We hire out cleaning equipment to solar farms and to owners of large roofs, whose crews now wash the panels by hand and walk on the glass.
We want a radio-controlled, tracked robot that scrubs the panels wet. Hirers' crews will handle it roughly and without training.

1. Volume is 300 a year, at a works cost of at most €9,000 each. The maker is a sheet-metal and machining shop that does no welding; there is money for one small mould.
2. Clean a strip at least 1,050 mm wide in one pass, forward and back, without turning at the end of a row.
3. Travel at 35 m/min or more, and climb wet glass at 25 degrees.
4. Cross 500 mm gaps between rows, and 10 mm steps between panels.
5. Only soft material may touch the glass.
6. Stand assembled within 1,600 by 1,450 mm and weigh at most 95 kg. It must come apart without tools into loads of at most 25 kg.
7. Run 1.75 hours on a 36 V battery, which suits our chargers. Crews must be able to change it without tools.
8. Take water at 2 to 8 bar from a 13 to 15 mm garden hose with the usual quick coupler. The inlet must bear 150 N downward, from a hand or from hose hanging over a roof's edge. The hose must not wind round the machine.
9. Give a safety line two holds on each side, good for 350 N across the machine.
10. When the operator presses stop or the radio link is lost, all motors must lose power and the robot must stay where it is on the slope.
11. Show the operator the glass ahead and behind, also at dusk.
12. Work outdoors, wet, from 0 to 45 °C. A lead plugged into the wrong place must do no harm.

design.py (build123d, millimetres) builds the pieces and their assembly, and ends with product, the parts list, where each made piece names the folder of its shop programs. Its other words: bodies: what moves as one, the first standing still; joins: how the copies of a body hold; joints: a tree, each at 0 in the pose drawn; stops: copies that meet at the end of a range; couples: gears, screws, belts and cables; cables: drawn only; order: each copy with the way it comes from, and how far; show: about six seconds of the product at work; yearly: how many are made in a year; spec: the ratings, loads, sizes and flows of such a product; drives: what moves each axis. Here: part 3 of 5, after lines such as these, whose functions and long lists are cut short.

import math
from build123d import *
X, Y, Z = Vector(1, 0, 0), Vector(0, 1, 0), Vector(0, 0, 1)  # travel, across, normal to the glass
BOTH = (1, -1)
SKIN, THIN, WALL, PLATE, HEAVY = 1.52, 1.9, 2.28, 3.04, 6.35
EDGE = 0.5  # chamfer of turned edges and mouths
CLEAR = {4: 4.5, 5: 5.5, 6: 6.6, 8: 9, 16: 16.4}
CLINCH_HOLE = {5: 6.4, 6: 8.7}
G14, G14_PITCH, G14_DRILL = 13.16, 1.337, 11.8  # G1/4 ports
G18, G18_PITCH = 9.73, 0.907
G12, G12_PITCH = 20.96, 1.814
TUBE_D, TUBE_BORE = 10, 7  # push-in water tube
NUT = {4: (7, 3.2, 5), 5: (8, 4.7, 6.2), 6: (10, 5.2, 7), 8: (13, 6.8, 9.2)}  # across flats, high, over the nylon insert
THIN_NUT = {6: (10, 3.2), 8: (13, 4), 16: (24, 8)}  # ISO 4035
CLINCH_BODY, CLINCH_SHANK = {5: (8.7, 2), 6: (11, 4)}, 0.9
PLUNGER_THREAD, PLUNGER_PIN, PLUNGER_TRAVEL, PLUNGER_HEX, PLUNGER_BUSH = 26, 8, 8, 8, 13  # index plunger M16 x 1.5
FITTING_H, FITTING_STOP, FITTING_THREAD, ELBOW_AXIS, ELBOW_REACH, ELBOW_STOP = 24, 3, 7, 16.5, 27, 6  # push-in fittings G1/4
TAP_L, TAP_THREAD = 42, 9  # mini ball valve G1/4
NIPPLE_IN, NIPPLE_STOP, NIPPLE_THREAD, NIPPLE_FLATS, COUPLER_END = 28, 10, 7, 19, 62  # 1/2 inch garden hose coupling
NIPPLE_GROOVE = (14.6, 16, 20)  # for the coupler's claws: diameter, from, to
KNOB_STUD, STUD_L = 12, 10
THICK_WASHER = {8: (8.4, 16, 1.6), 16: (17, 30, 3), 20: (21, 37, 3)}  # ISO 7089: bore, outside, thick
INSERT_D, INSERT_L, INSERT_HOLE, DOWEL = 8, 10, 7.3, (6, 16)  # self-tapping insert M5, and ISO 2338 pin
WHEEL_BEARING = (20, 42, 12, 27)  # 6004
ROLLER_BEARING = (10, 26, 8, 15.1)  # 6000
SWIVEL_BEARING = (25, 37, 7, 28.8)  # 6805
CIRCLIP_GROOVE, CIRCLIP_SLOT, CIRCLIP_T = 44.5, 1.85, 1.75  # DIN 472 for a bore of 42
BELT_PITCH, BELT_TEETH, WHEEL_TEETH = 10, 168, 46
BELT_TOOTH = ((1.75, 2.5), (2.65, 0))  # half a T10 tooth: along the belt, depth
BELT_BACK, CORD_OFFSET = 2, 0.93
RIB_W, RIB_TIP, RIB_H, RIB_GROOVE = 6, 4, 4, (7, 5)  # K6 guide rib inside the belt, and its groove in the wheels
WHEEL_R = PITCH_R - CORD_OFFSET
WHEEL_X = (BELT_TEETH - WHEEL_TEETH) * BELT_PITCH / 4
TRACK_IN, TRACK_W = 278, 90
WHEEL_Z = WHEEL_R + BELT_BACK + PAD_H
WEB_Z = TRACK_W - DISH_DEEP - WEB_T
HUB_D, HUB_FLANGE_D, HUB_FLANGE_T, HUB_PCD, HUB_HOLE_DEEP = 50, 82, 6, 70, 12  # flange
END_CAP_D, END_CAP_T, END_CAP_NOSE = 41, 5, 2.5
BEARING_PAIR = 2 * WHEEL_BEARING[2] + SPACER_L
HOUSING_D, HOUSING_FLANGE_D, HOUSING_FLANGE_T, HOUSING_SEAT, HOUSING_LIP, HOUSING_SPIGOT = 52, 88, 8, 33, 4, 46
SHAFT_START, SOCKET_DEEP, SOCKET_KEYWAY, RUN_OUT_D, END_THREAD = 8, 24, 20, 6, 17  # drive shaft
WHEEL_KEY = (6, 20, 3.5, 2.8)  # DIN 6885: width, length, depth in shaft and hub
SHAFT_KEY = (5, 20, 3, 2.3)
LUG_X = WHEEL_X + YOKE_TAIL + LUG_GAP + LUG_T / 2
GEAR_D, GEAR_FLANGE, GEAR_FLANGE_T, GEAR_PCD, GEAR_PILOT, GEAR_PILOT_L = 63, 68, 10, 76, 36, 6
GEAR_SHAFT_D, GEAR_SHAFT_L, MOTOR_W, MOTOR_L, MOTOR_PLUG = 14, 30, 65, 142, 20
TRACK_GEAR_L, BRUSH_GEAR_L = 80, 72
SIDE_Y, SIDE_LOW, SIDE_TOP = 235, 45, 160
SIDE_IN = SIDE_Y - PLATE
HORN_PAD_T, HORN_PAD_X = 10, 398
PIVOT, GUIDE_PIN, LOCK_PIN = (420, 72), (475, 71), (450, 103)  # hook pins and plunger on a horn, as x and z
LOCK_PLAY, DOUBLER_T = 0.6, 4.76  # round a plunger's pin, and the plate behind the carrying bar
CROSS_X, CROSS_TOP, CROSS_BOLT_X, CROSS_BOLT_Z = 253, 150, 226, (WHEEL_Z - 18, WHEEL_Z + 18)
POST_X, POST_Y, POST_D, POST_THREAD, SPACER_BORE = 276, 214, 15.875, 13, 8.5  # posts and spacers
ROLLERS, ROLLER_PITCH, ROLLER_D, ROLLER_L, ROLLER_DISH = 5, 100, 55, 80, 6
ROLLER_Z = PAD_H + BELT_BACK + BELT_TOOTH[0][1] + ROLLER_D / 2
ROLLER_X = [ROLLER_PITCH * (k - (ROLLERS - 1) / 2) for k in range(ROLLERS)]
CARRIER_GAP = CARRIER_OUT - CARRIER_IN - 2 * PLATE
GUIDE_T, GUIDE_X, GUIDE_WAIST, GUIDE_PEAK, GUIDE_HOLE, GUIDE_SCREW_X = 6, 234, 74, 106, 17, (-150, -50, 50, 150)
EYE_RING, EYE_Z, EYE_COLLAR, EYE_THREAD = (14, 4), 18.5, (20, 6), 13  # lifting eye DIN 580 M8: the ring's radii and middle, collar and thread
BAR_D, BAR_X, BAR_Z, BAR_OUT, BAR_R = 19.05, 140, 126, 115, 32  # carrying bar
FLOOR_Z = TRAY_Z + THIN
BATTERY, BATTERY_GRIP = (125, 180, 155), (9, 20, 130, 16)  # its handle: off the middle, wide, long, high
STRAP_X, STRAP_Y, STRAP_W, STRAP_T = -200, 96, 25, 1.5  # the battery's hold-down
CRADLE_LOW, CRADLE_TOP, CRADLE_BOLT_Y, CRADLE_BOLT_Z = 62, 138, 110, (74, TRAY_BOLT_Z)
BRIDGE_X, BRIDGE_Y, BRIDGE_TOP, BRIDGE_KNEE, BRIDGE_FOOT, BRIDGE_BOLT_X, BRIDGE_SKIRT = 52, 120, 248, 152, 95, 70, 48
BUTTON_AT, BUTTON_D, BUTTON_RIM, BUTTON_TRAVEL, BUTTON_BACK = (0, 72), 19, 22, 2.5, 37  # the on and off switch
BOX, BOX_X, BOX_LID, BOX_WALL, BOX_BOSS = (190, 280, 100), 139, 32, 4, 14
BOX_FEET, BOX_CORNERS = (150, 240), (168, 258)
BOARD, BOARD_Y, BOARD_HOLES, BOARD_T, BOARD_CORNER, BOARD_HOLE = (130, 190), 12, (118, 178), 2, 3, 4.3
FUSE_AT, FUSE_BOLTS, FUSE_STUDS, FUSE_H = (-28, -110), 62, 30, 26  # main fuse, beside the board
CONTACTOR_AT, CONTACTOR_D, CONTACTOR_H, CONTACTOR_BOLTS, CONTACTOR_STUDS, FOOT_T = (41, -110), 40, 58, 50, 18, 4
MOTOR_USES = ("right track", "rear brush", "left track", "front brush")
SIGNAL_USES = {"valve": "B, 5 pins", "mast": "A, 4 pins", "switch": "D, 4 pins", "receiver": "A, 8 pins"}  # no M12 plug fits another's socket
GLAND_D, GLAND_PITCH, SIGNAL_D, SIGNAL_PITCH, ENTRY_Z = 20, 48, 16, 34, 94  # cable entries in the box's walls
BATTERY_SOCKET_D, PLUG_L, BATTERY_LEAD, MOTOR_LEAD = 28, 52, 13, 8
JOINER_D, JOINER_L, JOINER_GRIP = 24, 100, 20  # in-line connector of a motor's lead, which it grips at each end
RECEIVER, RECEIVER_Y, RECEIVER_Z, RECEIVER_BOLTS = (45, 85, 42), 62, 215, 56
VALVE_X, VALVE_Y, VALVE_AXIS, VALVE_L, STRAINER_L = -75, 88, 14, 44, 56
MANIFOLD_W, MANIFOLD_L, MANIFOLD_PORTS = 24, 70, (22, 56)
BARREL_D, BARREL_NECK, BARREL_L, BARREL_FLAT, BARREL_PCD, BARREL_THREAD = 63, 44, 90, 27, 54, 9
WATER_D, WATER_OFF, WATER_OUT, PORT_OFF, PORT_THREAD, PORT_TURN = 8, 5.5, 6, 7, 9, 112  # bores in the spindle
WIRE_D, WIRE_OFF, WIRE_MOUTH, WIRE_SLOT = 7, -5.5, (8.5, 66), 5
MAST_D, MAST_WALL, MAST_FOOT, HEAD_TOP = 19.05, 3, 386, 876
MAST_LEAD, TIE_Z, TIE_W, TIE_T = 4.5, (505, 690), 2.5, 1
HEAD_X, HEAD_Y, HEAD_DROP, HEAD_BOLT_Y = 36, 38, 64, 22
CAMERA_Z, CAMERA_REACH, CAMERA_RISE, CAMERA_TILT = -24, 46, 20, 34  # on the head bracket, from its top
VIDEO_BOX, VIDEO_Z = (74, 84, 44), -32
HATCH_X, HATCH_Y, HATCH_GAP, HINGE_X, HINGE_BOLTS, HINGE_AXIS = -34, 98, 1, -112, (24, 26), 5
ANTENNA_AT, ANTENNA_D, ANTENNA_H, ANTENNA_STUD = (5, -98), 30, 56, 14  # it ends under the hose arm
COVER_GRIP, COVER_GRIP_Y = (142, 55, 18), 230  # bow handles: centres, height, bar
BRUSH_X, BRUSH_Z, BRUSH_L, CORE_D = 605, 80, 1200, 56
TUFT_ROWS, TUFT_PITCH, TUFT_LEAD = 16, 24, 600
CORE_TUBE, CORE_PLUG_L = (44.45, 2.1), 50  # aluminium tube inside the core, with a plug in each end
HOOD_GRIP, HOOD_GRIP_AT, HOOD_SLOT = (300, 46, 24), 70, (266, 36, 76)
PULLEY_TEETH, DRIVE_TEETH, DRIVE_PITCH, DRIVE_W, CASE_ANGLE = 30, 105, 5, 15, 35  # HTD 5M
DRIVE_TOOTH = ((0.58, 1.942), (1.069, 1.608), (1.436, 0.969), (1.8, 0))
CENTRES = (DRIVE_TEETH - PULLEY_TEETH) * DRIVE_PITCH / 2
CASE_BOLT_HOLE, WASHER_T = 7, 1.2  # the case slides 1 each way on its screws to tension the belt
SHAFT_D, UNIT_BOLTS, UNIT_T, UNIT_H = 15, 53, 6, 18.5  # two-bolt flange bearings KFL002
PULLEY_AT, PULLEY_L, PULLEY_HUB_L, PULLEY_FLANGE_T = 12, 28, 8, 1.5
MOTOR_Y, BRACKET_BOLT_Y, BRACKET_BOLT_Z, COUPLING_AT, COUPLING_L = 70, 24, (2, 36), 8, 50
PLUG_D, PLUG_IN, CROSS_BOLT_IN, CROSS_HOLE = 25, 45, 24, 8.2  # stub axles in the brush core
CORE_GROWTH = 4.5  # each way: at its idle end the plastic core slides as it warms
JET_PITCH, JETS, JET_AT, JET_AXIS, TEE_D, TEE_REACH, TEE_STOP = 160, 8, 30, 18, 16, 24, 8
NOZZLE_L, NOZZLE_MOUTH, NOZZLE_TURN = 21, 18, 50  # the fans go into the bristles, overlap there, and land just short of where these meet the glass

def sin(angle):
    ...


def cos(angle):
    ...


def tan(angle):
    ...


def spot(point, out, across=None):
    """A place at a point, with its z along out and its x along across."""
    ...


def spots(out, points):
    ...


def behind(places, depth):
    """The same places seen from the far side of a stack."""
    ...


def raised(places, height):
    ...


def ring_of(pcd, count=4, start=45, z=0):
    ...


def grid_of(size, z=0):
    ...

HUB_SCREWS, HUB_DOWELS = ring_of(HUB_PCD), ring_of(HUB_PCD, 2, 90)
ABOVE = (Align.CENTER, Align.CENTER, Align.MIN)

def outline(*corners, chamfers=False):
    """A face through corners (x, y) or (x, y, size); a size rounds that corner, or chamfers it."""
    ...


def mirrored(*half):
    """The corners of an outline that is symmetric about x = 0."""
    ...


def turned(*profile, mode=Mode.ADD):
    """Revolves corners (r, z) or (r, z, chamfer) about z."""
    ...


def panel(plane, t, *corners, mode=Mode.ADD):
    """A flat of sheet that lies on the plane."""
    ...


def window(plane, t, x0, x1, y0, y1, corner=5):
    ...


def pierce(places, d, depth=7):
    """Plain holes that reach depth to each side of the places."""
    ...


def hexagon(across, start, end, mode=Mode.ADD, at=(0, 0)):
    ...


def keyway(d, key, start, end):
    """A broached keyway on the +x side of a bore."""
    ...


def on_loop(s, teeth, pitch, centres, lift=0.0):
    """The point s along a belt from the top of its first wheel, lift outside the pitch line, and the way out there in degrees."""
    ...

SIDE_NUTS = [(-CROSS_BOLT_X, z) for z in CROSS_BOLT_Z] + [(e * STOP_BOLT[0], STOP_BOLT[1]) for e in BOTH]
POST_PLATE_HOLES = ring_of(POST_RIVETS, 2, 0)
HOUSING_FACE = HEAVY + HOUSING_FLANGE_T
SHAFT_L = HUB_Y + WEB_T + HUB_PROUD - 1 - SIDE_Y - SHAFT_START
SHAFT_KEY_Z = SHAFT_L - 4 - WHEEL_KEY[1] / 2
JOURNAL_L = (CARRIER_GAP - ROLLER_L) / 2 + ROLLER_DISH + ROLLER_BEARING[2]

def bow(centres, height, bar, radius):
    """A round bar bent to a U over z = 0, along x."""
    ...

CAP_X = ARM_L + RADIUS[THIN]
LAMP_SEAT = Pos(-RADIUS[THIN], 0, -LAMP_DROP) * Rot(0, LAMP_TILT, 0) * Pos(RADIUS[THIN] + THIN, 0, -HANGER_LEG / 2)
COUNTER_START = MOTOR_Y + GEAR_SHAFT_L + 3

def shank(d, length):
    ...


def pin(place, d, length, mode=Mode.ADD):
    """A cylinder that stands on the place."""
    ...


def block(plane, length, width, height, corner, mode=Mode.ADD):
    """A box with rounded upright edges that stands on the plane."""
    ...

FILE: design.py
def make_lashing_eye():
    """Forged lifting eye for a safety line; z = 0 is its collar's seat."""
    d, high = EYE_COLLAR
    with BuildPart() as eye:
        turned((0, 0), (d / 2, 0, EDGE), (d / 2, high, EDGE), (0, high))
        with Locations(spot((0, 0, EYE_Z), Y)):
            Torus(*EYE_RING)
        shank(8, EYE_THREAD)
    return eye.part


def make_lock_nut(d):
    across, high, over = NUT[d]
    with BuildPart() as nut:
        hexagon(across, 0, high)
        turned((0, high), (0.47 * across, high), (0.4 * across, over), (0, over))
        pierce([Pos()], d, over)
    return nut.part


def plain_nut(d, across, high):
    with BuildPart() as nut:
        hexagon(across, 0, high)
        pierce([Pos()], d, high)
    return nut.part


def make_thin_nut(d):
    return plain_nut(d, *THIN_NUT[d])


def make_clinch_nut(d):
    across, high = CLINCH_BODY[d]
    with BuildPart() as nut:
        turned((d / 2, -CLINCH_SHANK), (CLINCH_HOLE[d] / 2, -CLINCH_SHANK), (CLINCH_HOLE[d] / 2, 0), (across / 2, 0), (across / 2, high), (d / 2, high))
    return nut.part


def ring(bore, outside, width):
    with BuildPart() as piece:
        turned((bore / 2, 0), (outside / 2, 0), (outside / 2, width), (bore / 2, width))
    return piece.part


def make_washer():
    return ring(5.3, 15, WASHER_T)


def make_thick_washer(d):
    return ring(*THICK_WASHER[d])


def make_insert():
    return ring(5, INSERT_D, INSERT_L)


def make_dowel():
    r, length = DOWEL[0] / 2, DOWEL[1]
    with BuildPart() as dowel:
        turned((0, 0), (r, 0, 0.6), (r, length, 0.6), (0, length))
    return dowel.part


def make_disc(d, t):
    with BuildPart() as disc:
        pin(Pos(), d, t)
    return disc.part


def ball_row(bearing, gap, mode):
    with Locations((0, 0, bearing[2] / 2)):
        Torus(bearing[3] / 2, bearing[2] / 5 + gap, mode=mode)


def make_inner_ring(bearing):
    with BuildPart() as inner:
        add(ring(bearing[0], bearing[3], bearing[2]))
        ball_row(bearing, 0, Mode.ADD)
    return inner.part


def make_outer_ring(bearing):
    with BuildPart() as outer:
        add(ring(bearing[3] + 0.4, bearing[1], bearing[2]))
        ball_row(bearing, 0.2, Mode.SUBTRACT)
    return outer.part


def make_circlip():
    r = CIRCLIP_GROOVE / 2
    with BuildPart() as clip:
        with BuildSketch():
            Circle(r)
            with Locations((0, -0.8)):
                Circle(r - 3.3, mode=Mode.SUBTRACT)
            with Locations((6.2, 3.6 - r), (-6.2, 3.6 - r)):
                Circle(2.6)
                Circle(1.25, mode=Mode.SUBTRACT)
            Rectangle(7.1, 2 * r, align=(Align.CENTER, Align.MAX), mode=Mode.SUBTRACT)
        extrude(amount=CIRCLIP_T)
    return clip.part


def make_key(key):
    """Drawn as it lies in a shaft along z, with its underside on x = 0."""
    with BuildPart() as piece:
        with BuildSketch(Plane((0, 0, 0), Z, X)):
            SlotOverall(key[1], key[0])
        extrude(amount=key[0])
    return piece.part


def make_o_ring():
    with BuildPart() as seal:
        Torus(SWIVEL_BEARING[0] / 2 + 1, 1)
    return seal.part


def make_rivet(grip):
    with BuildPart() as rivet:
        turned((0, 0.6), (1.2, 0.6), (1.2, 1.7), (2.7, 1.4), (4.2, 0.6), (4.2, 0), (2, 0), (2, -grip), (2.9, -grip, 0.3), (2.9, -grip - 2), (2, -grip - 4), (0, -grip - 4))
    return rivet.part


def make_knob(stud):
    with BuildPart() as knob:
        turned((0, 0), (6, 0), (6, 7), (10, 9), (10, 17, 1), (0, 17))
        pierce(ring_of(22, 12, z=13), 3.4, 6)
        shank(6, stud)
    return knob.part


def handle(size, thread):
    with BuildPart() as piece:
        bow(*size, 1.2 * size[2])
        pierce([Pos(s * size[0] / 2, 0, 0) for s in BOTH], thread, 2 * thread)
    return piece.part


def make_hood_handle():
    return handle(HOOD_GRIP, 8)


def make_cover_handle():
    return handle(COVER_GRIP, 6)


def make_plunger_body():
    with BuildPart() as body:
        shank(16, PLUNGER_THREAD)
        hexagon(19, 0, PLUNGER_HEX)
        pierce([Pos()], PLUNGER_PIN + 0.06, PLUNGER_THREAD)
    return body.part


def make_plunger_pin():
    low = PLUNGER_HEX + 0.3
    with BuildPart() as plunger:
        revolve(Plane.XZ * outline((0, low), (9.6, low), (9.6, low + 10, 8), (15.5, low + 16, 3), (15.5, low + 24, 5), (5, low + 29, 10), (0, low + 29)), Axis.Z)
        pin(Pos(), PLUNGER_PIN, low)
        shank(PLUNGER_PIN, PLUNGER_THREAD + PLUNGER_TRAVEL)
    return plunger.part


def make_plunger_bush():
    return ring(16.2, 22, PLUNGER_BUSH)


HINGE_L, HINGE_T, HINGE_KNUCKLE = 40, 2.5, 18


def hinge_leaf(side, knuckles):
    """One leaf of the hatch's hinge; its pin lies along x, HINGE_AXIS over the sheet."""
    with BuildPart() as leaf:
        panel(Plane.XY, HINGE_T, *mirrored((HINGE_L / 2, side * (HINGE_AXIS + 0.5)), (HINGE_L / 2, side * 19, 3)))
        for start, end in knuckles:
            pin(spot((start, 0, HINGE_AXIS), X), 2 * HINGE_AXIS - 1, end - start)
            panel(Plane.XY, HINGE_T + 1, (start, side), (end, side), (end, side * (HINGE_AXIS + 1)), (start, side * (HINGE_AXIS + 1)))
        pin(spot((-HINGE_L / 2, 0, HINGE_AXIS), X), 4 + 0.1 * (side > 0), HINGE_L, Mode.SUBTRACT if side > 0 else Mode.ADD)
        pierce([Pos(s * HINGE_BOLTS[0] / 2, side * HINGE_BOLTS[1] / 2) for s in BOTH], CLEAR[4])
    return leaf.part


def make_fixed_leaf():
    return hinge_leaf(-1, [(-HINGE_L / 2, -HINGE_KNUCKLE / 2 - 0.1), (HINGE_KNUCKLE / 2 + 0.1, HINGE_L / 2)])


def make_moving_leaf():
    return hinge_leaf(1, [(-HINGE_KNUCKLE / 2, HINGE_KNUCKLE / 2)])


UNIT_RING, UNIT_BOSS, UNIT_GRUB_Z = 23, 13, 15.5


def make_bearing_flange():
    with BuildPart() as housing:
        panel(Plane.XY, UNIT_T, *mirrored((0, 23, 18), (UNIT_BOLTS / 2 + 15, 0, 7), (0, -23, 18)))
        turned((0, 0), (18.5, 0), (18.5, UNIT_BOSS, 1), (0, UNIT_BOSS))
        pierce([Pos()], UNIT_RING + 0.2, UNIT_H)
        pierce(ring_of(UNIT_BOLTS, 2, 0), CLEAR[6], UNIT_H)
    return housing.part


def make_bearing_insert():
    with BuildPart() as insert:
        turned((SHAFT_D / 2, 2), (UNIT_RING / 2, 2), (UNIT_RING / 2, UNIT_H), (SHAFT_D / 2, UNIT_H))
        pin(spot((0, 0, UNIT_GRUB_Z), X), 4, UNIT_RING, Mode.SUBTRACT)
    return insert.part


# ---------------------------------------------------------------- Bought: drives

def gearbox(length):
    """Planetary gearbox behind its flange; the shaft points along z."""
    with BuildPart() as box:
        block(Plane.XY.offset(-GEAR_FLANGE_T), GEAR_FLANGE, GEAR_FLANGE, GEAR_FLANGE_T, 9)
        turned((0, GEAR_PILOT_L), (GEAR_PILOT / 2, GEAR_PILOT_L, EDGE), (GEAR_PILOT / 2, 0), (GEAR_D / 2, 0), (GEAR_D / 2, -length), (0, -length))
        block(Plane.XY.offset(-length), MOTOR_W, MOTOR_W, 12, 12)
        pierce(ring_of(GEAR_PCD), 6, GEAR_FLANGE_T)
        pierce([Pos()], GEAR_SHAFT_D + 0.1, GEAR_SHAFT_L)
    return box.part


def make_track_gearbox():
    return gearbox(TRACK_GEAR_L)


def make_brush_gearbox():
    return gearbox(BRUSH_GEAR_L)


MOTOR_PLUG_AT = Vector(MOTOR_W / 2 + MOTOR_PLUG, 0, 20 - MOTOR_L)


def make_motor():
    """Brushless motor with its drive in the rear cap and one plug for power and bus."""
    with BuildPart() as motor:
        extrude(outline(*mirrored((MOTOR_W / 2, MOTOR_W / 2, 11), (MOTOR_W / 2, -MOTOR_W / 2, 11)), chamfers=True), MOTOR_L, dir=-Z)
        block(Plane.XY.offset(-MOTOR_L), MOTOR_W, MOTOR_W, 38, 12)
        pin(spot(MOTOR_PLUG_AT, -X), 19, MOTOR_PLUG)
    return motor.part


def make_gear_shaft():
    with BuildPart() as shaft:
        turned((0, 0.1 - GEAR_SHAFT_L), (GEAR_SHAFT_D / 2, 0.1 - GEAR_SHAFT_L), (GEAR_SHAFT_D / 2, GEAR_SHAFT_L, EDGE), (0, GEAR_SHAFT_L))
        with Locations((GEAR_SHAFT_D / 2 - SHAFT_KEY[2], 0, GEAR_SHAFT_L - 2 - SHAFT_KEY[1] / 2)):
            add(make_key(SHAFT_KEY))
    return shaft.part


def make_coupling():
    """Slit clamp coupling with four screws; z = 0 is the gearbox's end."""
    step = COUNTER_START - MOTOR_Y - COUPLING_AT
    screws = [spot((-11.5, 4, COUPLING_L * (k + 0.5) / 4), Y) for k in range(4)]
    with BuildPart() as coupling:
        turned((GEAR_SHAFT_D / 2, 0, EDGE), (17, 0, 1), (17, COUPLING_L, 1), (SHAFT_D / 2, COUPLING_L, EDGE), (SHAFT_D / 2, step), (GEAR_SHAFT_D / 2, step))
        keyway(SHAFT_D, SHAFT_KEY, 0, COUPLING_L)
        window(Plane.XY, COUPLING_L, -17, 0, -0.6, 0.6, corner=0)
        for place in screws:
            pin(place, 8, 15, Mode.SUBTRACT)
            pin(place, 7, 4)
            pin(place * Pos(0, 0, -8), 4, 8)
    return coupling.part


def toothed_belt(teeth, pitch, centres, land, back, tooth, width, first):
    """An endless belt round two equal wheels on x; land and back are measured from its pitch line, first in pitches."""
    r, count = teeth * pitch / (2 * math.pi), round(teeth + 2 * centres / pitch)
    flanks = [(-along, depth) for along, depth in tooth[::-1]] + list(tooth)
    places = [on_loop((k + first) * pitch, teeth, pitch, centres, -land) for k in range(count)]
    inside = [(x + along * sin(out) - depth * cos(out), y - along * cos(out) - depth * sin(out)) for x, y, out in places for along, depth in flanks]
    with BuildPart() as belt:
        with BuildSketch() as back_line:
            with Locations((centres / 2, 0)):
                SlotCenterToCenter(centres, 2 * (r + back))
        add(Solid.extrude(Face(back_line.wire(), [Wire.make_polygon(inside)]).moved(Pos(0, 0, -width / 2)), Z * width), clean=False)
    return belt.part

def make_track_belt():
    """Its rib runs in the grooves of both wheels and all rollers."""
    section = outline(*mirrored((RIB_W / 2, WHEEL_R + BELT_BACK / 2), (RIB_W / 2, WHEEL_R), (RIB_TIP / 2, WHEEL_R - RIB_H)))
    with BuildPart() as belt:
        add(toothed_belt(WHEEL_TEETH, BELT_PITCH, 2 * WHEEL_X, CORD_OFFSET, BELT_BACK - CORD_OFFSET, BELT_TOOTH, TRACK_W, 0.5), clean=False)
        for x, way in ((0, X), (2 * WHEEL_X, -X)):
            start = Plane((x, 0, 0), -Z, way) * section
            add([Solid.extrude(start, way * 2 * WHEEL_X), Solid.revolve(start, 180, Axis((x, 0, 0), Z))], clean=False)
    return belt.part


def make_brush_belt():
    return toothed_belt(PULLEY_TEETH, DRIVE_PITCH, CENTRES, 0.572, 1.168, DRIVE_TOOTH, DRIVE_W, 0)


PULLEY_FACE, PULLEY_GRUB_Z = PULLEY_L - PULLEY_HUB_L, PULLEY_L - PULLEY_HUB_L / 2


def make_pulley():
    r, flange_r, hub_r = 23.3, 25.5, 16.5
    with BuildPart() as pulley:
        turned((SHAFT_D / 2, 0), (flange_r, 0), (flange_r, PULLEY_FLANGE_T), (r, PULLEY_FLANGE_T), (r, PULLEY_FACE - PULLEY_FLANGE_T), (flange_r, PULLEY_FACE - PULLEY_FLANGE_T),
               (flange_r, PULLEY_FACE), (hub_r, PULLEY_FACE), (hub_r, PULLEY_L), (SHAFT_D / 2, PULLEY_L))
        with BuildSketch(Plane.XY.offset(PULLEY_FLANGE_T)):
            with PolarLocations(r, PULLEY_TEETH):
                add(outline((0.3, 2), (-2.16, 1.25, 1), (-2.16, -1.25, 1), (0.3, -2)))
        extrude(amount=PULLEY_FACE - 2 * PULLEY_FLANGE_T, mode=Mode.SUBTRACT)
        keyway(SHAFT_D, SHAFT_KEY, 0, PULLEY_L)
        pin(spot((0, 0, PULLEY_GRUB_Z), Y), 5, hub_r, Mode.SUBTRACT)
    return pulley.part


CROSS_BOLTS = [spot((CORE_D / 2 - 1.5, 0, s * (BRUSH_L / 2 - CROSS_BOLT_IN)), X) for s in BOTH]


def cross_holes(seats=()):
    """For the two cross bolts; at the idle end the bolt is only snug, and lies in a slot."""
    for bolt, slot in zip(CROSS_BOLTS, (0, 2 * CORE_GROWTH)):
        for place, d, depth in ((bolt, CROSS_HOLE, -CORE_D), *[(seat, d, 2) for d in seats for seat in (bolt, *behind([bolt], CORE_D - 3))]):
            block(Plane(place), d, d + slot, depth, d / 2, Mode.SUBTRACT)


def make_brush_tube():
    """Carries the brush from one stub axle to the other; its two end plugs are drawn with it."""
    r, bore, half = CORE_TUBE[0] / 2, PLUG_D / 2 + 0.05, BRUSH_L / 2
    end = [(r, half), (bore, half, EDGE), (bore, half - CORE_PLUG_L), (r - CORE_TUBE[1], half - CORE_PLUG_L)]
    with BuildPart() as tube:
        turned(*end, *[(x, -z, *rest) for x, z, *rest in end[::-1]])
        cross_holes()
    return tube.part


def make_brush_core():
    """The plastic sleeve that holds the tufts; bolted through at the driven end, it slides on its tube as it warms."""
    with BuildPart() as core:
        turned((CORE_TUBE[0] / 2, -BRUSH_L / 2), (CORE_D / 2, -BRUSH_L / 2, 1), (CORE_D / 2, BRUSH_L / 2, 1), (CORE_TUBE[0] / 2, BRUSH_L / 2))
        cross_holes(seats=[16])
    return core.part


def make_tufts():
    """Every second helical row of a brush. Its rows are staggered by half a pitch, so that their tips overlap; none stands on a cross bolt."""
    count, rows = BRUSH_L // TUFT_PITCH, TUFT_ROWS // 2
    with BuildPart() as tuft:
        for r, across, along in ((CORE_D / 2, 6, 6), (BRUSH_Z - 0.3, 12, 20)):
            with BuildSketch(Plane.YZ.offset(r)):
                Rectangle(across, along)
        loft(ruled=True)
    heights = [(row, TUFT_PITCH * (k - (count - 1 - row % 2) / 2)) for row in range(rows) for k in range(count - row % 2)]
    roots = [(z, 360 * (row / rows + z / TUFT_LEAD)) for row, z in heights]

    def on_bolt(z, angle):
        return abs(z) == BRUSH_L / 2 - CROSS_BOLT_IN and any(abs(sin(angle + turn)) < sin(25) for turn in (0, 360 / TUFT_ROWS))

    return Compound([Pos(0, 0, z) * Rot(0, 0, angle) * tuft.part.solid() for z, angle in roots if not on_bolt(z, angle)])


# ---------------------------------------------------------------- Bought: water

def tube_socket(place, d, stop, end):
    """The sleeve of a push-in fitting along the place's z; the tube goes in as far as stop."""
    pin(place, d, end)
    pin(place * Pos(0, 0, stop), TUBE_D, end - stop, Mode.SUBTRACT)


def make_push_in_fitting():
    with BuildPart() as fitting:
        hexagon(17, 0, 5.5)
        tube_socket(Pos(), 16.8, FITTING_STOP, FITTING_H)
        shank(G14, FITTING_THREAD)
        pierce([Pos()], TUBE_BORE, FITTING_THREAD)
    return fitting.part


def make_push_in_elbow():
    side = spot((0, 0, ELBOW_AXIS), X)
    with BuildPart() as elbow:
        hexagon(16, 0, 5.5)
        turned((0, 0), (7.8, 0), (7.8, ELBOW_AXIS + 9, 3), (0, ELBOW_AXIS + 9))
        tube_socket(side, 15, ELBOW_STOP, ELBOW_REACH)
        shank(G14, FITTING_THREAD)
        pierce([Pos()], TUBE_BORE, ELBOW_AXIS + TUBE_BORE / 2)
        pin(side, TUBE_BORE - 0.5, ELBOW_REACH, Mode.SUBTRACT)
    return elbow.part


COLLAR_L, JET_THREAD = 3, 8


def jet_fitting(ways):
    """Holds a nozzle in the wall at z = 0 and takes the line's tubes along x."""
    with BuildPart() as fitting:
        hexagon(14, 0, 5)
        turned((0, 0), (6.5, 0), (6.5, JET_AXIS + TEE_D / 2 + 1, 2), (0, JET_AXIS + TEE_D / 2 + 1))
        shank(G18, JET_THREAD)
        for way in ways:
            tube_socket(spot((0, 0, JET_AXIS), way), TEE_D, TEE_STOP, TEE_REACH - COLLAR_L)
        for way in ways:
            pin(spot((0, 0, JET_AXIS), way), TUBE_BORE, TEE_STOP, Mode.SUBTRACT)
        pierce([Pos()], 5, JET_AXIS)
    return fitting.part


def make_jet_tee():
    return jet_fitting([X, -X])


def make_jet_elbow():
    return jet_fitting([X])


def make_feed_tee():
    with BuildPart() as tee:
        for way, d in ((X, TEE_D), (-X, TEE_D), (Z, TEE_D - 1)):
            tube_socket(spot((0, 0, 0), way), d, TEE_STOP, TEE_REACH - COLLAR_L)
        pierce([spot((0, 0, 0), X)], TUBE_BORE, TEE_STOP)
        pin(Pos(), TUBE_BORE - 0.5, TEE_STOP, Mode.SUBTRACT)
    return tee.part


def collars(height, ways):
    """The release collars of one fitting."""
    with BuildPart() as piece:
        with Locations(*[spot(Z * height + way * (TEE_REACH - COLLAR_L), way) for way in ways]):
            add(ring(TUBE_D, TEE_D + 1, COLLAR_L))
    return piece.part


def make_jet_tee_collars():
    return collars(JET_AXIS, [X, -X])


def make_jet_elbow_collars():
    return collars(JET_AXIS, [X])


def make_feed_tee_collars():
    return collars(0, [X, -X, Z])


def make_nozzle():
    """It screws onto its fitting from inside the hood; its deflector turns the jet toward -y and spreads it."""
    r, lip, orifice = 5, 12, 1.2
    with BuildPart() as nozzle:
        hexagon(14, 0, 8)
        turned((0, 8), (r, 8), (r, NOZZLE_L, 1), (0, NOZZLE_L))
        pierce([Pos()], G18, JET_THREAD - 1)
        pierce([Pos()], orifice, lip + 1)
        panel(Plane.YZ.offset(-r), 2 * r, (1, lip), (1, NOZZLE_MOUTH - (r + 1) / tan(NOZZLE_TURN)), (-r, NOZZLE_MOUTH), (-r, lip), mode=Mode.SUBTRACT)
    return nozzle.part


def make_jet_tube():
    return ring(TUBE_BORE, TUBE_D, JET_PITCH - 2 * TEE_STOP)


def make_short_jet_tube():
    return ring(TUBE_BORE, TUBE_D, JET_PITCH / 2 - 2 * TEE_STOP)


def make_arm_tube():
    return ring(TUBE_BORE, TUBE_D, CAP_X + THIN - NIPPLE_STOP - BARREL_FLAT - FITTING_STOP)


VALVE_AT = Vector(VALVE_X, VALVE_Y, FLOOR_Z + VALVE_AXIS)
STRAINER_END = VALVE_AT + Y * (VALVE_L / 2 + STRAINER_L)
SPINDLE_PORT, PORT_WAY = Vector(PORT_OFF, 0, BRIDGE_TOP - HEAVY), Vector(cos(PORT_TURN), sin(PORT_TURN), 0)


def make_down_tube():
    """From the swivel's foot to the strainer."""
    low, high = STRAINER_END + Y * ELBOW_AXIS, SPINDLE_PORT - Z * ELBOW_AXIS
    with BuildPart() as tube:
        with BuildLine() as path:
            FilletPolyline(low + Z * ELBOW_STOP, low + Z * 68, high + PORT_WAY * 70, high + PORT_WAY * ELBOW_STOP, radius=5 * TUBE_D)
        with BuildSketch(Plane(low + Z * ELBOW_STOP)):
            Circle(TUBE_D / 2)
            Circle(TUBE_BORE / 2, mode=Mode.SUBTRACT)
        sweep(path=path.wire())
    return tube.part


def make_hose_nipple():
    """Bulkhead fitting that goes through the cap from inside: push-in socket within, nut and garden hose nipple without; z = 0 is the cap's outer face."""
    d, start, end = NIPPLE_GROOVE
    with BuildPart() as nipple:
        turned((0, -NIPPLE_IN), (8.4, -NIPPLE_IN, EDGE), (8.4, -THIN), (G12 / 2, -THIN), (G12 / 2, NIPPLE_THREAD, 1), (7.9, NIPPLE_THREAD),
               (7.9, start), (d / 2, start), (d / 2, end), (7.9, end), (7.9, 30, 1), (0, 30))
        for s in BOTH:
            window(Plane.XY.offset(-THIN), THIN + NIPPLE_THREAD, s * NIPPLE_FLATS / 2, s * G12, -G12, G12, corner=0)
        hexagon(24, -THIN - 7, -THIN)
        pierce([Pos()], TUBE_BORE, 30)
        pin(Pos(0, 0, -NIPPLE_IN), TUBE_D, NIPPLE_IN - NIPPLE_STOP, Mode.SUBTRACT)
    return nipple.part


def make_nipple_nut():
    return plain_nut(G12, 26, 5)


def make_hose_coupler():
    d, start, end = NIPPLE_GROOVE
    with BuildPart() as coupler:
        turned((7.9, 8), (15, 8, 1.5), (17, 18), (15, 32), (12, 32), (12, 36), (15, 36, 1), (15, 52), (11, COUPLER_END), (6.5, COUPLER_END), (6.5, 30), (7.9, 30),
               (7.9, end), (d / 2, end), (d / 2, end - 2), (7.9, start))
    return coupler.part


def make_solenoid_valve():
    """The water runs along y; the coil stands on top."""
    with BuildPart() as valve:
        block(Plane.XY.offset(-VALVE_AXIS), 2 * VALVE_AXIS, VALVE_L, 2 * VALVE_AXIS, 3)
        block(Plane.XY.offset(VALVE_AXIS), 30, 30, 38, 8)
        block(Plane((26, 0, VALVE_AXIS + 8)), 24, 22, 24, 3)
        pierce([spot((0, 0, 0), Y)], 8, VALVE_L)
        pierce(spots(Y, [(0, s * VALVE_L / 2, 0) for s in BOTH]), G14, TAP_THREAD - 1)
        pierce([Pos(0, s * VALVE_L / 4, -VALVE_AXIS) for s in BOTH], 4, 9)
    return valve.part


def make_strainer():
    with BuildPart() as strainer:
        hexagon(19, 0, 8)
        hexagon(19, STRAINER_L - 10, STRAINER_L)
        pin(Pos(), 18, STRAINER_L)
        pin(spot((0, 0, STRAINER_L - 18), X * cos(30) - Z * sin(30)), 17, 36)
        shank(G14, FITTING_THREAD)
        pierce([Pos()], 8, STRAINER_L)
        pierce([Pos(0, 0, STRAINER_L)], G14, TAP_THREAD)
    return strainer.part


MANIFOLD_OUT = [spot((MANIFOLD_W / 2, 0, z), X) for z in MANIFOLD_PORTS]


def make_manifold():
    with BuildPart() as manifold:
        hexagon(19, 0, 6)
        block(Plane.XY.offset(6), MANIFOLD_W, MANIFOLD_W, MANIFOLD_L - 6, 3)
        shank(G14, FITTING_THREAD)
        pierce([Pos()], 8, MANIFOLD_L - 4)
        pierce(MANIFOLD_OUT, G14, TAP_THREAD + 1)
    return manifold.part


def make_tap_body():
    """Its male end points down from z = 0, its stem along x."""
    middle, top = TAP_L / 2 - TAP_THREAD, TAP_L - TAP_THREAD
    with BuildPart() as body:
        hexagon(20, 0, 5)
        hexagon(20, top - TAP_THREAD - 2, top)
        pin(Pos(), 19, top)
        pin(spot((0, 0, middle), X), 10, 16.7)
        shank(G14, TAP_THREAD)
        pierce([Pos()], 8, TAP_L)
        pierce([Pos(0, 0, top)], G14, TAP_THREAD)
        pin(spot((0, 0, middle), X), 5.1, 17, Mode.SUBTRACT)
        with Locations((0, 0, middle)):
            Sphere(5.7, mode=Mode.SUBTRACT)
    return body.part


def make_tap_handle():
    middle = TAP_L / 2 - TAP_THREAD
    with BuildPart() as piece:
        with Locations((0, 0, middle)):
            Sphere(5.6)
        pin(spot((0, 0, middle), X), 5, 18)
        pierce([Pos()], 8, TAP_L)
        with BuildSketch(Plane((17, 0, middle), Z, X)):
            Circle(5)
            SlotOverall(24, 5.5)
        extrude(amount=10)
    return piece.part


# ---------------------------------------------------------------- Bought: electrics

TERMINALS = [Vector(BATTERY[0] / 2 - 16, s * (BATTERY[1] / 2 - 18), BATTERY[2]) for s in BOTH]


def make_battery():
    length, width, height = BATTERY
    with BuildPart() as battery:
        block(Plane.XY, length - 3, width - 3, height - 26, 5)
        block(Plane.XY.offset(height - 26), length, width, 16, 6)
        block(Plane((-16, 0, height - 10)), length - 40, width - 8, 10, 5)
        block(Plane((20, 0, height - 10)), length - 48, width - 76, 10, 5)
        for at in TERMINALS:
            pin(Pos(at - Z * 10), 14, 10)
        x, wide, long, high = BATTERY_GRIP
        panel(Plane.YZ.offset(x - wide / 2), wide, *mirrored((long / 2, height), (long / 2, height + high, 10)))
        panel(Plane.YZ.offset(x - wide / 2), wide, *mirrored((long / 2 - 6, height), (long / 2 - 6, height + high - 4, 6)), mode=Mode.SUBTRACT)
    return battery.part


def make_battery_strap():
    """Under the tray's floor, up through its slots and over the battery; it lies round x."""
    width, height = BATTERY[1:]
    with BuildPart() as strap:
        with BuildSketch(Plane.YZ):
            inside = outline(*mirrored((STRAP_Y, -THIN), (STRAP_Y, 0), (width / 2 + 1.5 + THIN, CRADLE_TOP - FLOOR_Z), (width / 2, height - 10), (width / 2 - 4, height)))
            add(inside)
            offset(amount=STRAP_T, kind=Kind.INTERSECTION)
            add(inside, mode=Mode.SUBTRACT)
        extrude(amount=STRAP_W / 2, both=True)
    return strap.part


BOX_BASE = BOX[2] - BOX_LID
GLANDS = {use: spot((-BOX[0] / 2, GLAND_PITCH * (k - len(MOTOR_USES) / 2), ENTRY_Z - FLOOR_Z), -X) for k, use in enumerate(("battery", *MOTOR_USES))}
SIGNALS = {use: spot((SIGNAL_PITCH * (k - (len(SIGNAL_USES) - 1) / 2), BOX[1] / 2, ENTRY_Z - FLOOR_Z), Y, Z) for k, use in enumerate(SIGNAL_USES)}
BOARD_FRAME, FUSE_FRAME, CONTACTOR_FRAME = Pos(0, BOARD_Y, BOX_BOSS), Pos(*FUSE_AT, BOX_BOSS), Pos(*CONTACTOR_AT, BOX_BOSS)
BOARD_BOSSES = [BOARD_FRAME * hole for hole in grid_of(BOARD_HOLES)]
FOOT_BOSSES = [frame * hole for frame, pitch in ((FUSE_FRAME, FUSE_BOLTS), (CONTACTOR_FRAME, CONTACTOR_BOLTS)) for hole in ring_of(pitch, 2, 0)]


def make_switch_box():
    with BuildPart() as box:
        block(Plane.XY, BOX[0], BOX[1], BOX_BASE, 11)
        block(Plane.XY.offset(BOX_WALL), BOX[0] - 2 * BOX_WALL, BOX[1] - 2 * BOX_WALL, BOX_BASE, 7, Mode.SUBTRACT)
        for place in grid_of(BOX_CORNERS):
            pin(place, 16, BOX_BASE)
        for place in raised(BOARD_BOSSES + FOOT_BOSSES, -BOX_BOSS) + grid_of(BOX_FEET):
            pin(place, 10, BOX_BOSS)
        pierce(grid_of(BOX_CORNERS, BOX_BASE) + BOARD_BOSSES + FOOT_BOSSES, 4, 10)
        pierce(grid_of(BOX_FEET), 5, 12)
        pierce(GLANDS.values(), GLAND_D + 0.2, BOX_WALL)
        pierce(SIGNALS.values(), SIGNAL_D + 0.2, BOX_WALL)
    return box.part


def make_switch_box_lid():
    with BuildPart() as lid:
        block(Plane.XY, BOX[0], BOX[1], BOX_LID, 11)
        fillet(lid.faces().sort_by(Axis.Z)[-1].edges(), 2)
        block(Plane.XY, BOX[0] - 2 * BOX_WALL, BOX[1] - 2 * BOX_WALL, BOX_LID - 3, 7, Mode.SUBTRACT)
        for place in grid_of(BOX_CORNERS):
            pin(place, 16, BOX_LID - 1)
            pin(place * Pos(0, 0, 2), 9, BOX_LID, Mode.SUBTRACT)
        pierce(grid_of(BOX_CORNERS), CLEAR[4])
    return lid.part


POLE_L = 10


def footed(bolts, studs, height):
    """The foot of a fuse holder or contactor, and its two studs."""
    block(Plane.XY, bolts + 12, 20, FOOT_T, 4)
    pierce(ring_of(bolts, 2, 0), CLEAR[4])
    for place in ring_of(studs, 2, 0, height):
        pin(place, 6, POLE_L)


def make_main_fuse():
    with BuildPart() as fuse:
        block(Plane.XY, FUSE_BOLTS - 14, 20, FUSE_H, 3)
        footed(FUSE_BOLTS, FUSE_STUDS, FUSE_H)
    return fuse.part


def make_contactor():
    with BuildPart() as contactor:
        turned((0, 0), (CONTACTOR_D / 2, 0), (CONTACTOR_D / 2, CONTACTOR_H, 2), (0, CONTACTOR_H))
        footed(CONTACTOR_BOLTS, CONTACTOR_STUDS, CONTACTOR_H)
    return contactor.part


SOCKET_BACK, SOCKET_GLAND, GLAND_H, SIGNAL_ELBOW, SIGNAL_REACH = 15, 30, 27, 21.5, 29


def make_cable_gland(lead):
    with BuildPart() as gland:
        hexagon(25, 0, 6.5)
        turned((0, 0), (10, 0), (10, 10), (12.5, 10), (12.5, GLAND_H, 4), (0, GLAND_H))
        shank(GLAND_D, SOCKET_BACK)
        pierce([Pos()], lead, GLAND_H)
    return gland.part


def make_gland_nut():
    return plain_nut(GLAND_D, 26, 6)


def keyed_spigot(mode):
    """The end of an M12 plug with its coding key, or the room for it."""
    pin(Pos(0, 0, -5), 12, 9, mode)
    panel(Plane.XY.offset(-5), 9, (0, -0.6), (7, -0.6), (7, 0.6), (0, 0.6), mode=mode)


def make_signal_socket():
    with BuildPart() as socket:
        turned((0, 0), (10, 0), (10, 4, EDGE), (0, 4))
        shank(SIGNAL_D, SOCKET_BACK)
        keyed_spigot(Mode.SUBTRACT)
    return socket.part


def make_signal_plug():
    """Its lead leaves along x."""
    with BuildPart() as plug:
        turned((0, 4), (9.5, 4, 1), (9.5, SIGNAL_ELBOW + 9.5, 3), (0, SIGNAL_ELBOW + 9.5))
        pin(spot((0, 0, SIGNAL_ELBOW), X), 17, SIGNAL_REACH)
        keyed_spigot(Mode.ADD)
    return plug.part


def make_signal_nut():
    return plain_nut(SIGNAL_D, 19, 3)


def make_battery_socket():
    """A panel socket whose back is sealed round its cable."""
    r = BATTERY_SOCKET_D / 2
    with BuildPart() as socket:
        hexagon(34, 0, 3)
        turned((0, 14), (r, 14, EDGE), (r, -SOCKET_BACK, EDGE), (12, -SOCKET_BACK), (12, -SOCKET_GLAND, 2), (0, -SOCKET_GLAND))
    return socket.part


def make_battery_plug():
    r = BATTERY_SOCKET_D / 2
    with BuildPart() as plug:
        turned((r, 4), (18, 4, 1), (18, 19, 1), (15, 19), (15, 38), (10, PLUG_L), (0, PLUG_L), (0, 14), (r, 14))
    return plug.part


def make_socket_nut():
    return plain_nut(BATTERY_SOCKET_D, 34, 6)


def make_motor_connector():
    r = JOINER_D / 2
    half = [(0, JOINER_GRIP), (MOTOR_LEAD / 2, JOINER_GRIP), (MOTOR_LEAD / 2, 0), (6, 0), (r - 2, 14), (r - 2, 38), (r, 38, 1)]
    with BuildPart() as connector:
        turned(*half, *[(x, JOINER_L - z, *rest) for x, z, *rest in half[::-1]])
    return connector.part


BUTTON_CAP, BUTTON_HEAD_H, BUTTON_THREAD = 14.5, 2, 16


def make_switch_body():
    with BuildPart() as body:
        turned((0, BUTTON_HEAD_H), (BUTTON_RIM / 2, BUTTON_HEAD_H, 0.8), (BUTTON_RIM / 2, 0), (BUTTON_D / 2, 0), (BUTTON_D / 2, -BUTTON_THREAD),
               (BUTTON_D / 2 - 1, -BUTTON_THREAD), (BUTTON_D / 2 - 1, -BUTTON_BACK, 2), (0, -BUTTON_BACK))
        pierce([Pos(0, 0, BUTTON_HEAD_H)], BUTTON_CAP + 0.2, 2.6 + BUTTON_TRAVEL)
    return body.part


def make_switch_button():
    with BuildPart() as button:
        turned((0, BUTTON_HEAD_H - 2.5), (BUTTON_CAP / 2, BUTTON_HEAD_H - 2.5), (BUTTON_CAP / 2, BUTTON_HEAD_H + 0.3, 0.25), (0, BUTTON_HEAD_H + 0.3))
    return button.part


def make_switch_nut():
    return plain_nut(BUTTON_D, 22, 3)


def make_grommet():
    with BuildPart() as grommet:
        turned((2.3, -6), (WIRE_D / 2 + 0.1, -6, EDGE), (WIRE_D / 2 + 0.1, 0), (5, 0), (5, 1.5, EDGE), (2.3, 1.5))
    return grommet.part


TIE_LEAD = (MAST_D + MAST_LEAD) / 2


def make_cable_tie():
    """Round the mast and its lead, which lies on x."""
    lean = math.degrees(math.acos((MAST_D - MAST_LEAD) / 2 / TIE_LEAD))
    with BuildPart() as tie:
        with Locations((-MAST_D / 2 - 2, 0, 0)):
            Box(3.6, 5, 4.7)
        for grow, mode in ((TIE_T, Mode.ADD), (0, Mode.SUBTRACT)):
            rounds = ((0, MAST_D / 2 + grow), (TIE_LEAD, MAST_LEAD / 2 + grow))
            with BuildSketch():
                add(outline(*[(x + r * cos(lean), s * r * sin(lean)) for s in BOTH for x, r in rounds[::s]]))
                for x, r in rounds:
                    with Locations((x, 0)):
                        Circle(r)
            extrude(amount=TIE_W / 2, both=True, mode=mode)
    return tie.part


def make_receiver():
    """Its back is on x = 0."""
    with BuildPart() as receiver:
        block(Plane.YZ, *RECEIVER[1:], RECEIVER[0], 6)
        pierce(spots(X, [(0, s * RECEIVER_BOLTS / 2, 0) for s in BOTH]), 5, 11)
        for x, d in ((12, 9), (32, 15)):
            pin(spot((x, -RECEIVER[1] / 2, 0), -Y), d, 16)
    return receiver.part


def make_antenna():
    """Stub aerial; its lead leaves through the stud."""
    r = ANTENNA_D / 2
    with BuildPart() as antenna:
        turned((0, 0), (r, 0), (r, 12, 2), (9, 19), (4, ANTENNA_H, 1), (0, ANTENNA_H))
        pin(spot((0, 0, 16), Y), 7, r + 1)
        shank(8, ANTENNA_STUD)
    return antenna.part


CAMERA_VIEW = Pos(CAMERA_REACH, 0, CAMERA_RISE) * Rot(0, CAMERA_TILT, 0)


def make_camera():
    """Radio camera with its sun shield, stirrup and aerial; it looks along x and down."""
    side = Plane(CAMERA_VIEW * Plane.XZ.location)
    with BuildPart() as camera:
        block(Plane(CAMERA_VIEW * Plane.YZ.offset(-28).location), 68, 50, 56, 8)
        pin(CAMERA_VIEW * spot((26, 0, 0), X), 22, 2, Mode.SUBTRACT)
        panel(side.offset(-38), 76, (-26, 12), (-26, 28, 4), (26, 31, 60), (54, 23), (48, 10), (28, 14))
        panel(side.offset(-35), 70, (28, 0), (28, 27, 2), (56, 19), (56, 0), mode=Mode.SUBTRACT)
        panel(Plane.YZ, 3, *mirrored((37, -9), (37, 12)))
        for s in BOTH:
            pin(spot((0, s * HEAD_BOLT_Y, 0), -X), 5, STUD_L)
        for y in (-34, 37):
            panel(Plane.XZ.offset(-y), 3, (0, -9), (CAMERA_REACH + 14, CAMERA_RISE - 12, 10), (CAMERA_REACH, CAMERA_RISE + 14, 10), (0, 12))
        with Locations(CAMERA_VIEW * spot((-26, 22, -14), -X * cos(12) + Z * sin(12))):
            Cone(5, 3, 130, align=ABOVE)
    return camera.part


LAMP_L, LAMP_H, LAMP_FACE, LAMP_BACK, LAMP_THREAD, LEDS = 154, 40, 32, 22, 12, 6
LAMP_VIEW, LAMP_TAPS = LAMP_SEAT * Pos(LAMP_BACK, 0, 0), spots(-X, [(-LAMP_BACK, s * HEAD_BOLT_Y, 0) for s in BOTH])


def make_lamp():
    """It shines along x."""
    with BuildPart() as lamp:
        panel(Plane.XZ.offset(-LAMP_L / 2), LAMP_L, (-LAMP_BACK, -12, 3), (8, -LAMP_H / 2, 20), (LAMP_FACE, -LAMP_H / 2, 2),
              (LAMP_FACE, LAMP_H / 2, 2), (8, LAMP_H / 2, 20), (-LAMP_BACK, 12, 3))
        with Locations((-LAMP_BACK, 0, 0)), Locations(*[(0, s * 54, z) for s in BOTH for z in (-7, 0, 7)]):  # cooling fins
            Box(26, 36, 3.5, mode=Mode.SUBTRACT)
        block(Plane.YZ.offset(LAMP_FACE - 8), LAMP_L - 14, LAMP_H - 12, 7, 4, Mode.SUBTRACT)
        block(Plane.YZ.offset(LAMP_FACE - 1), LAMP_L - 18, LAMP_H - 16, 1, 3, Mode.SUBTRACT)  # the bezel keeps the reflector in
        pierce(LAMP_TAPS, 5, LAMP_THREAD)
    return lamp.part


def make_lamp_reflector():
    with BuildPart() as reflector:
        block(Plane.XY.offset(-8), LAMP_L - 14, LAMP_H - 12, 7, 4)
        with Locations((0, 0, -6)), GridLocations(22, 0, LEDS, 1):
            Cone(3, 10.5, 5, align=ABOVE, mode=Mode.SUBTRACT)
    return reflector.part


GLAND_L, GLAND_Z = 14, 14
CAMERA_GLANDS, LAMP_GLANDS = ({s: spot((s * VIDEO_BOX[0] / 2, y, GLAND_Z), X * s) for s in BOTH} for y in (20, -22))
SUPPLY_GLAND = spot((0, -VIDEO_BOX[1] / 2, GLAND_Z), -Y)


def make_video_box():
    """Its back is on z = 0."""
    with BuildPart() as box:
        block(Plane.XY, *VIDEO_BOX, 6)
        fillet(box.faces().sort_by(Axis.Z)[-1].edges(), 2)
        pierce(grid_of((VIDEO_BOX[0] - 14, VIDEO_BOX[1] - 14), VIDEO_BOX[2]), 6, 3)
        pierce([Pos(s * HEAD_BOLT_Y, -20, 0) for s in BOTH], 5, 12)
        for place in (*CAMERA_GLANDS.values(), *LAMP_GLANDS.values(), SUPPLY_GLAND):
            pin(place, 15, GLAND_L)
    return box.part


MAST_PLUG_AT, MAST_PLUG_L = Vector(35, 0, 408), 54


def make_mast_plug():
    with BuildPart() as plug:
        turned((0, 0), (3.5, 0), (5.5, 8), (5.5, 21), (6.5, 21), (6.5, MAST_PLUG_L - 21), (5.5, MAST_PLUG_L - 21), (5.5, MAST_PLUG_L - 8), (3.5, MAST_PLUG_L), (0, MAST_PLUG_L))
    return plug.part


# ---------------------------------------------------------------- Where each copy goes, and in what order

PLACES, BODIES, JOINS, JOINTS, COUPLES, DRIVES, STOPS = {}, {"chassis": []}, [], [], [], [], []
FLIP, LOCKED = Rot(180, 0, 0), " with thread lock"
HAND, END = {1: "left", -1: "right"}, {1: "front", -1: "rear"}


class Group:
    """What is put together aside: the frame that its pieces are placed in, the body that takes them, and its steps."""

    def __init__(self, name, body, frame=Pos()):
        self.name, self.body, self.frame, self.steps = name, body, frame, []

    def point(self, *at):
        return [round(v, 3) for v in (self.frame * Pos(*at)).position]

    def way(self, way, place=Pos()):
        return [round(v, 5) + 0.0 for v in ((self.frame * place * Pos(way)).position - (self.frame * place).position)]

    def copy(self, piece, place, body=None):
        PLACES.setdefault(piece, []).append(self.frame * place)
        name = f"{piece}-{len(PLACES[piece])}"
        BODIES.setdefault(body or self.body, []).append(name)
        return name

    def step(self, names, way, travel, **words):
        self.steps.append({"put": names, **({"from": way, "travel": travel} if way and self.steps else {}), **words})

    def each(self, piece, places, travel=20, way=Z, body=None, join=None):
        """Copies that each come along a way of their own place; join is (copy, kind)."""
        names, ways = [self.copy(piece, place, body) for place in places], [self.way(way, place) for place in places]
        for k, first in enumerate(ways):
            if first not in ways[:k]:
                self.step([name for name, other in zip(names, ways) if other == first], first, travel)
        JOINS.extend([name, *join] for name in names if join)
        return names

    def put(self, piece, place=Pos(), travel=20, way=Z, **words):
        return self.each(piece, [place], travel, way, **words)[0]

    def unit(self, parts, place, travel=20, way=Z):
        """The parts of one bought unit, each (piece, body) or (piece, body, its place in the unit)."""
        names = [self.copy(piece, place * (rest[0] if rest else Pos()), body) for piece, body, *rest in parts]
        self.step(names, self.way(way, place), travel)
        return names

    def lay(self, piece, place, how):
        name = self.copy(piece, place)
        self.step([name], None, 0, in_place=how)
        return name

    def fit(self, group, way=None, travel=0, **words):
        self.steps.append({"group": group.name, "steps": group.steps})
        self.steps.append({"put": ["@" + group.name], **({"from": self.way(way), "travel": travel} if way else {}), **words})

    def screws(self, d, length, places, head="Button", body=None, reach=1, plain=False):
        """Screws carry a patch of thread lock; plain ones go into lock nuts and plastic housings."""
        return self.each(f"{head} screw M{d}x{length}{'' if plain else LOCKED}", places, length + reach, body=body)

    def nuts(self, d, places, body=None):
        return self.each(f"Lock nut M{d}", places, 2 * d, body=body)

    def clinch(self, d, places, sheet):
        return self.each(f"Clinch nut M{d}", places, 2, join=(sheet, "press"))


def joint(name, kind, on, moves, at, axis, **words):
    JOINTS.append({"name": name, "type": kind, "on": on, "moves": moves, "at": list(at), "axis": list(axis), **words})


def sheet_with_nuts(name, body, frame, piece, place, *nuts):
    """A folded piece with its clinch nuts, each lot given as (thread, places)."""
    group = Group(name, body, frame)
    group.sheet = group.put(piece, place)
    for d, places in nuts:
        group.clinch(d, places, group.sheet)
    return group


def across(s, y, points, inward=False):
    """Places at points (x, z) on the plane y of side s, facing outward."""
    return spots(Y * (-s if inward else s), [(x, s * y, z) for x, z in points])


def upright(s, y, t, end=1):
    """Stands a plate that is drawn flat on side s, from y outward, with its x toward that end."""
    return spot((0, s * (y + t * (end == s)), 0), Y * -end, X * end)


def both_ends(*points):
    return [(e * x, z) for x, z in points for e in BOTH]


def plunger(group, name, place):
    """An index plunger; gives its pin."""
    pin_copy = group.unit([("Plunger body", None), ("Plunger pin", name)], place, PLUNGER_THREAD + PLUNGER_TRAVEL + 2)[1]
    joint(name, "slide", "chassis", name, place.position, group.way(Z, place), range=[0, PLUNGER_TRAVEL])
    return pin_copy


def wheel_bearings(group, place, inner, outer, first_travel):
    """Two bearings with their spacer and circlip, pushed into a seat at the place."""
    for k, z in enumerate((0, BEARING_PAIR - WHEEL_BEARING[2])):
        rings = group.unit([("Wheel bearing inner ring", inner), ("Wheel bearing outer ring", outer)], place * Pos(0, 0, z), first_travel - z)
        if not k:
            group.put("Bearing spacer", place * Pos(0, 0, WHEEL_BEARING[2]), first_travel, body=inner)
        yield rings
    group.put("Circlip", place * Pos(0, 0, BEARING_PAIR), 8, body=outer)


def wheel_on_hub(group, hub_piece, dowels=()):
    """A track wheel screwed to its hub, in the hub's frame; the screws go into steel inserts, and dowels carry a drive's torque."""
    hub = group.put(hub_piece)
    group.each("Dowel", raised(dowels, -HUB_FLANGE_T), HUB_FLANGE_T + 1, join=(hub, "press"))
    rim = Group(f"{group.name} rim", group.body, group.frame)
    wheel = rim.put("Track wheel", Pos(0, 0, -WEB_Z))
    rim.each("Threaded insert", HUB_SCREWS, INSERT_L + 1, -Z)
    group.fit(rim, Z, TRACK_W)
    group.screws(5, 16, behind(HUB_SCREWS, HUB_FLANGE_T), "Cap")
    return hub, wheel


def shaft_end(group, place, body):
    group.put("End cap", place, 30, body=body)
    group.screws(8, 20, [place * Pos(0, 0, END_CAP_T)], body=body)

def side_member(s):
    """A side member with its horns, cover posts, carrying bar and track drive."""
    side, turning = Group(f"{HAND[s]} side", "chassis"), f"{HAND[s]} drive wheel"
    side.member = side.put(f"Side member {HAND[s]}", Pos(0, s * SIDE_Y, 0))
    side.clinch(6, across(s, SIDE_Y, SIDE_NUTS), side.member)
    for e in BOTH:
        side.put("Horn pad", upright(s, SIDE_Y, HORN_PAD_T, e), way=Z * (-e * s))
    side.each("Thin nut M16", [upright(s, SIDE_Y, 0, e) * Pos(*LOCK_PIN) * Rot(90 + 90 * e * s, 0, 0) for e in BOTH], 12)
    side.each("Hook pin", across(s, SIDE_Y, both_ends(PIVOT)))
    side.screws(6, 12, across(s, SIDE_IN, both_ends(PIVOT), inward=True))
    side.put("Tension lug", *across(s, SIDE_Y, [(-LUG_X, WHEEL_Z)]))
    side.screws(6, 16, across(s, SIDE_IN, [(-LUG_X, z) for z in CROSS_BOLT_Z], inward=True), "Cap")
    posts = [Pos(e * POST_X, s * POST_Y, SIDE_TOP) for e in BOTH]
    side.each("Post plate", raised(posts, -PLATE), 10, -Z)
    side.each("Long rivet", [post * hole for post in posts for hole in POST_PLATE_HOLES], 12)
    side.each("Cover post", posts)
    side.screws(6, 16, behind(posts, 2 * PLATE))
    side.put("Carrying bar", *across(s, SIDE_Y, [(0, BAR_Z)]))
    for e in BOTH:
        side.put("Web doubler", upright(s, SIDE_IN - DOUBLER_T, DOUBLER_T, e), way=Z * (e * s))
    side.screws(8, 20, across(s, SIDE_IN - DOUBLER_T, both_ends((BAR_X, BAR_Z)), inward=True))

    axis = spot((WHEEL_X, s * SIDE_Y, WHEEL_Z), Y * s)
    housing = Group(f"{HAND[s]} bearing housing", "chassis", axis)
    seat = housing.put("Bearing housing")
    rings = list(wheel_bearings(housing, Pos(0, 0, HOUSING_SEAT), turning, "chassis", 50))
    housing.put("Drive shaft", Pos(0, 0, SHAFT_START), SHAFT_L + SHAFT_START + 1, -Z, body=turning)
    JOINS.extend([outer, seat, "press"] for _, outer in rings)
    housing.put("Key 6x6x20", Pos(WHEEL_BEARING[0] / 2 - WHEEL_KEY[2], 0, SHAFT_START + SHAFT_KEY_Z), 8, X, body=turning)
    side.fit(sheet_with_nuts(f"{HAND[s]} drive plate", "chassis", Pos(), "Drive plate", upright(s, SIDE_Y, HEAVY), (6, across(s, SIDE_Y + HEAVY, [(CROSS_BOLT_X, z) for z in CROSS_BOLT_Z]))), Y * s, 20)
    side.fit(housing, Y * s, 30)
    flange_face = axis * Pos(0, 0, -PLATE)
    _, motor, output = side.unit([("Track gearbox", None), ("Track motor", None, Pos(0, 0, -TRACK_GEAR_L) * Rot(0, 0, -90 * s)), ("Track gearbox shaft", turning)],
                                    flange_face, GEAR_SHAFT_L + 10, -Z)
    side.screws(6, 25, [axis * hole for hole in ring_of(GEAR_PCD, z=HOUSING_FACE)], "Cap")
    joint(f"{HAND[s]} track", "hinge", "chassis", turning, axis.position, Y)
    DRIVES.append({"joint": f"{HAND[s]} track", "by": [motor, output], "rated": 24, "peak": 38, "speed": 522, "brake": True})
    return side


def carrier(name, s, y, outward):
    """A roller carrier with the nuts for the guide plate on its far side from the belt."""
    return sheet_with_nuts(name, "chassis", Pos(), "Roller carrier", upright(s, y, PLATE), (5, across(s, y + PLATE * (not outward), GUIDE_SCREWS, inward=outward)))


def guide_plate(group, s, face, outward):
    group.put("Guide plate", upright(s, face - GUIDE_T * (not outward), GUIDE_T), way=Z * (-s if outward else s))
    group.screws(5, 12, across(s, face + (GUIDE_T if outward else -GUIDE_T), GUIDE_SCREWS, inward=not outward))


GUIDE_SCREWS, ROLLER_AXES = [(x, ROLLER_Z) for x in GUIDE_SCREW_X], [(x, ROLLER_Z) for x in ROLLER_X]


def road_roller(name, place):
    roller = Group(name, name, place)
    start, width = (CARRIER_GAP - ROLLER_L) / 2, ROLLER_BEARING[2]
    roller.shell = roller.put("Road roller", Pos(0, 0, start))
    roller.put("Roller axle", Pos(), CARRIER_GAP, body="chassis")
    for seat in (Pos(0, 0, JOURNAL_L) * FLIP, Pos(0, 0, CARRIER_GAP - JOURNAL_L)):
        _, outer = roller.unit([("Roller bearing inner ring", "chassis"), ("Roller bearing outer ring", None)], seat, JOURNAL_L + width)
        JOINS.append([outer, roller.shell, "press"])
        roller.put("Roller spacer", seat * Pos(0, 0, width), JOURNAL_L, body="chassis")
    joint(name, "hinge", "chassis", name, place.position, Y)
    return roller
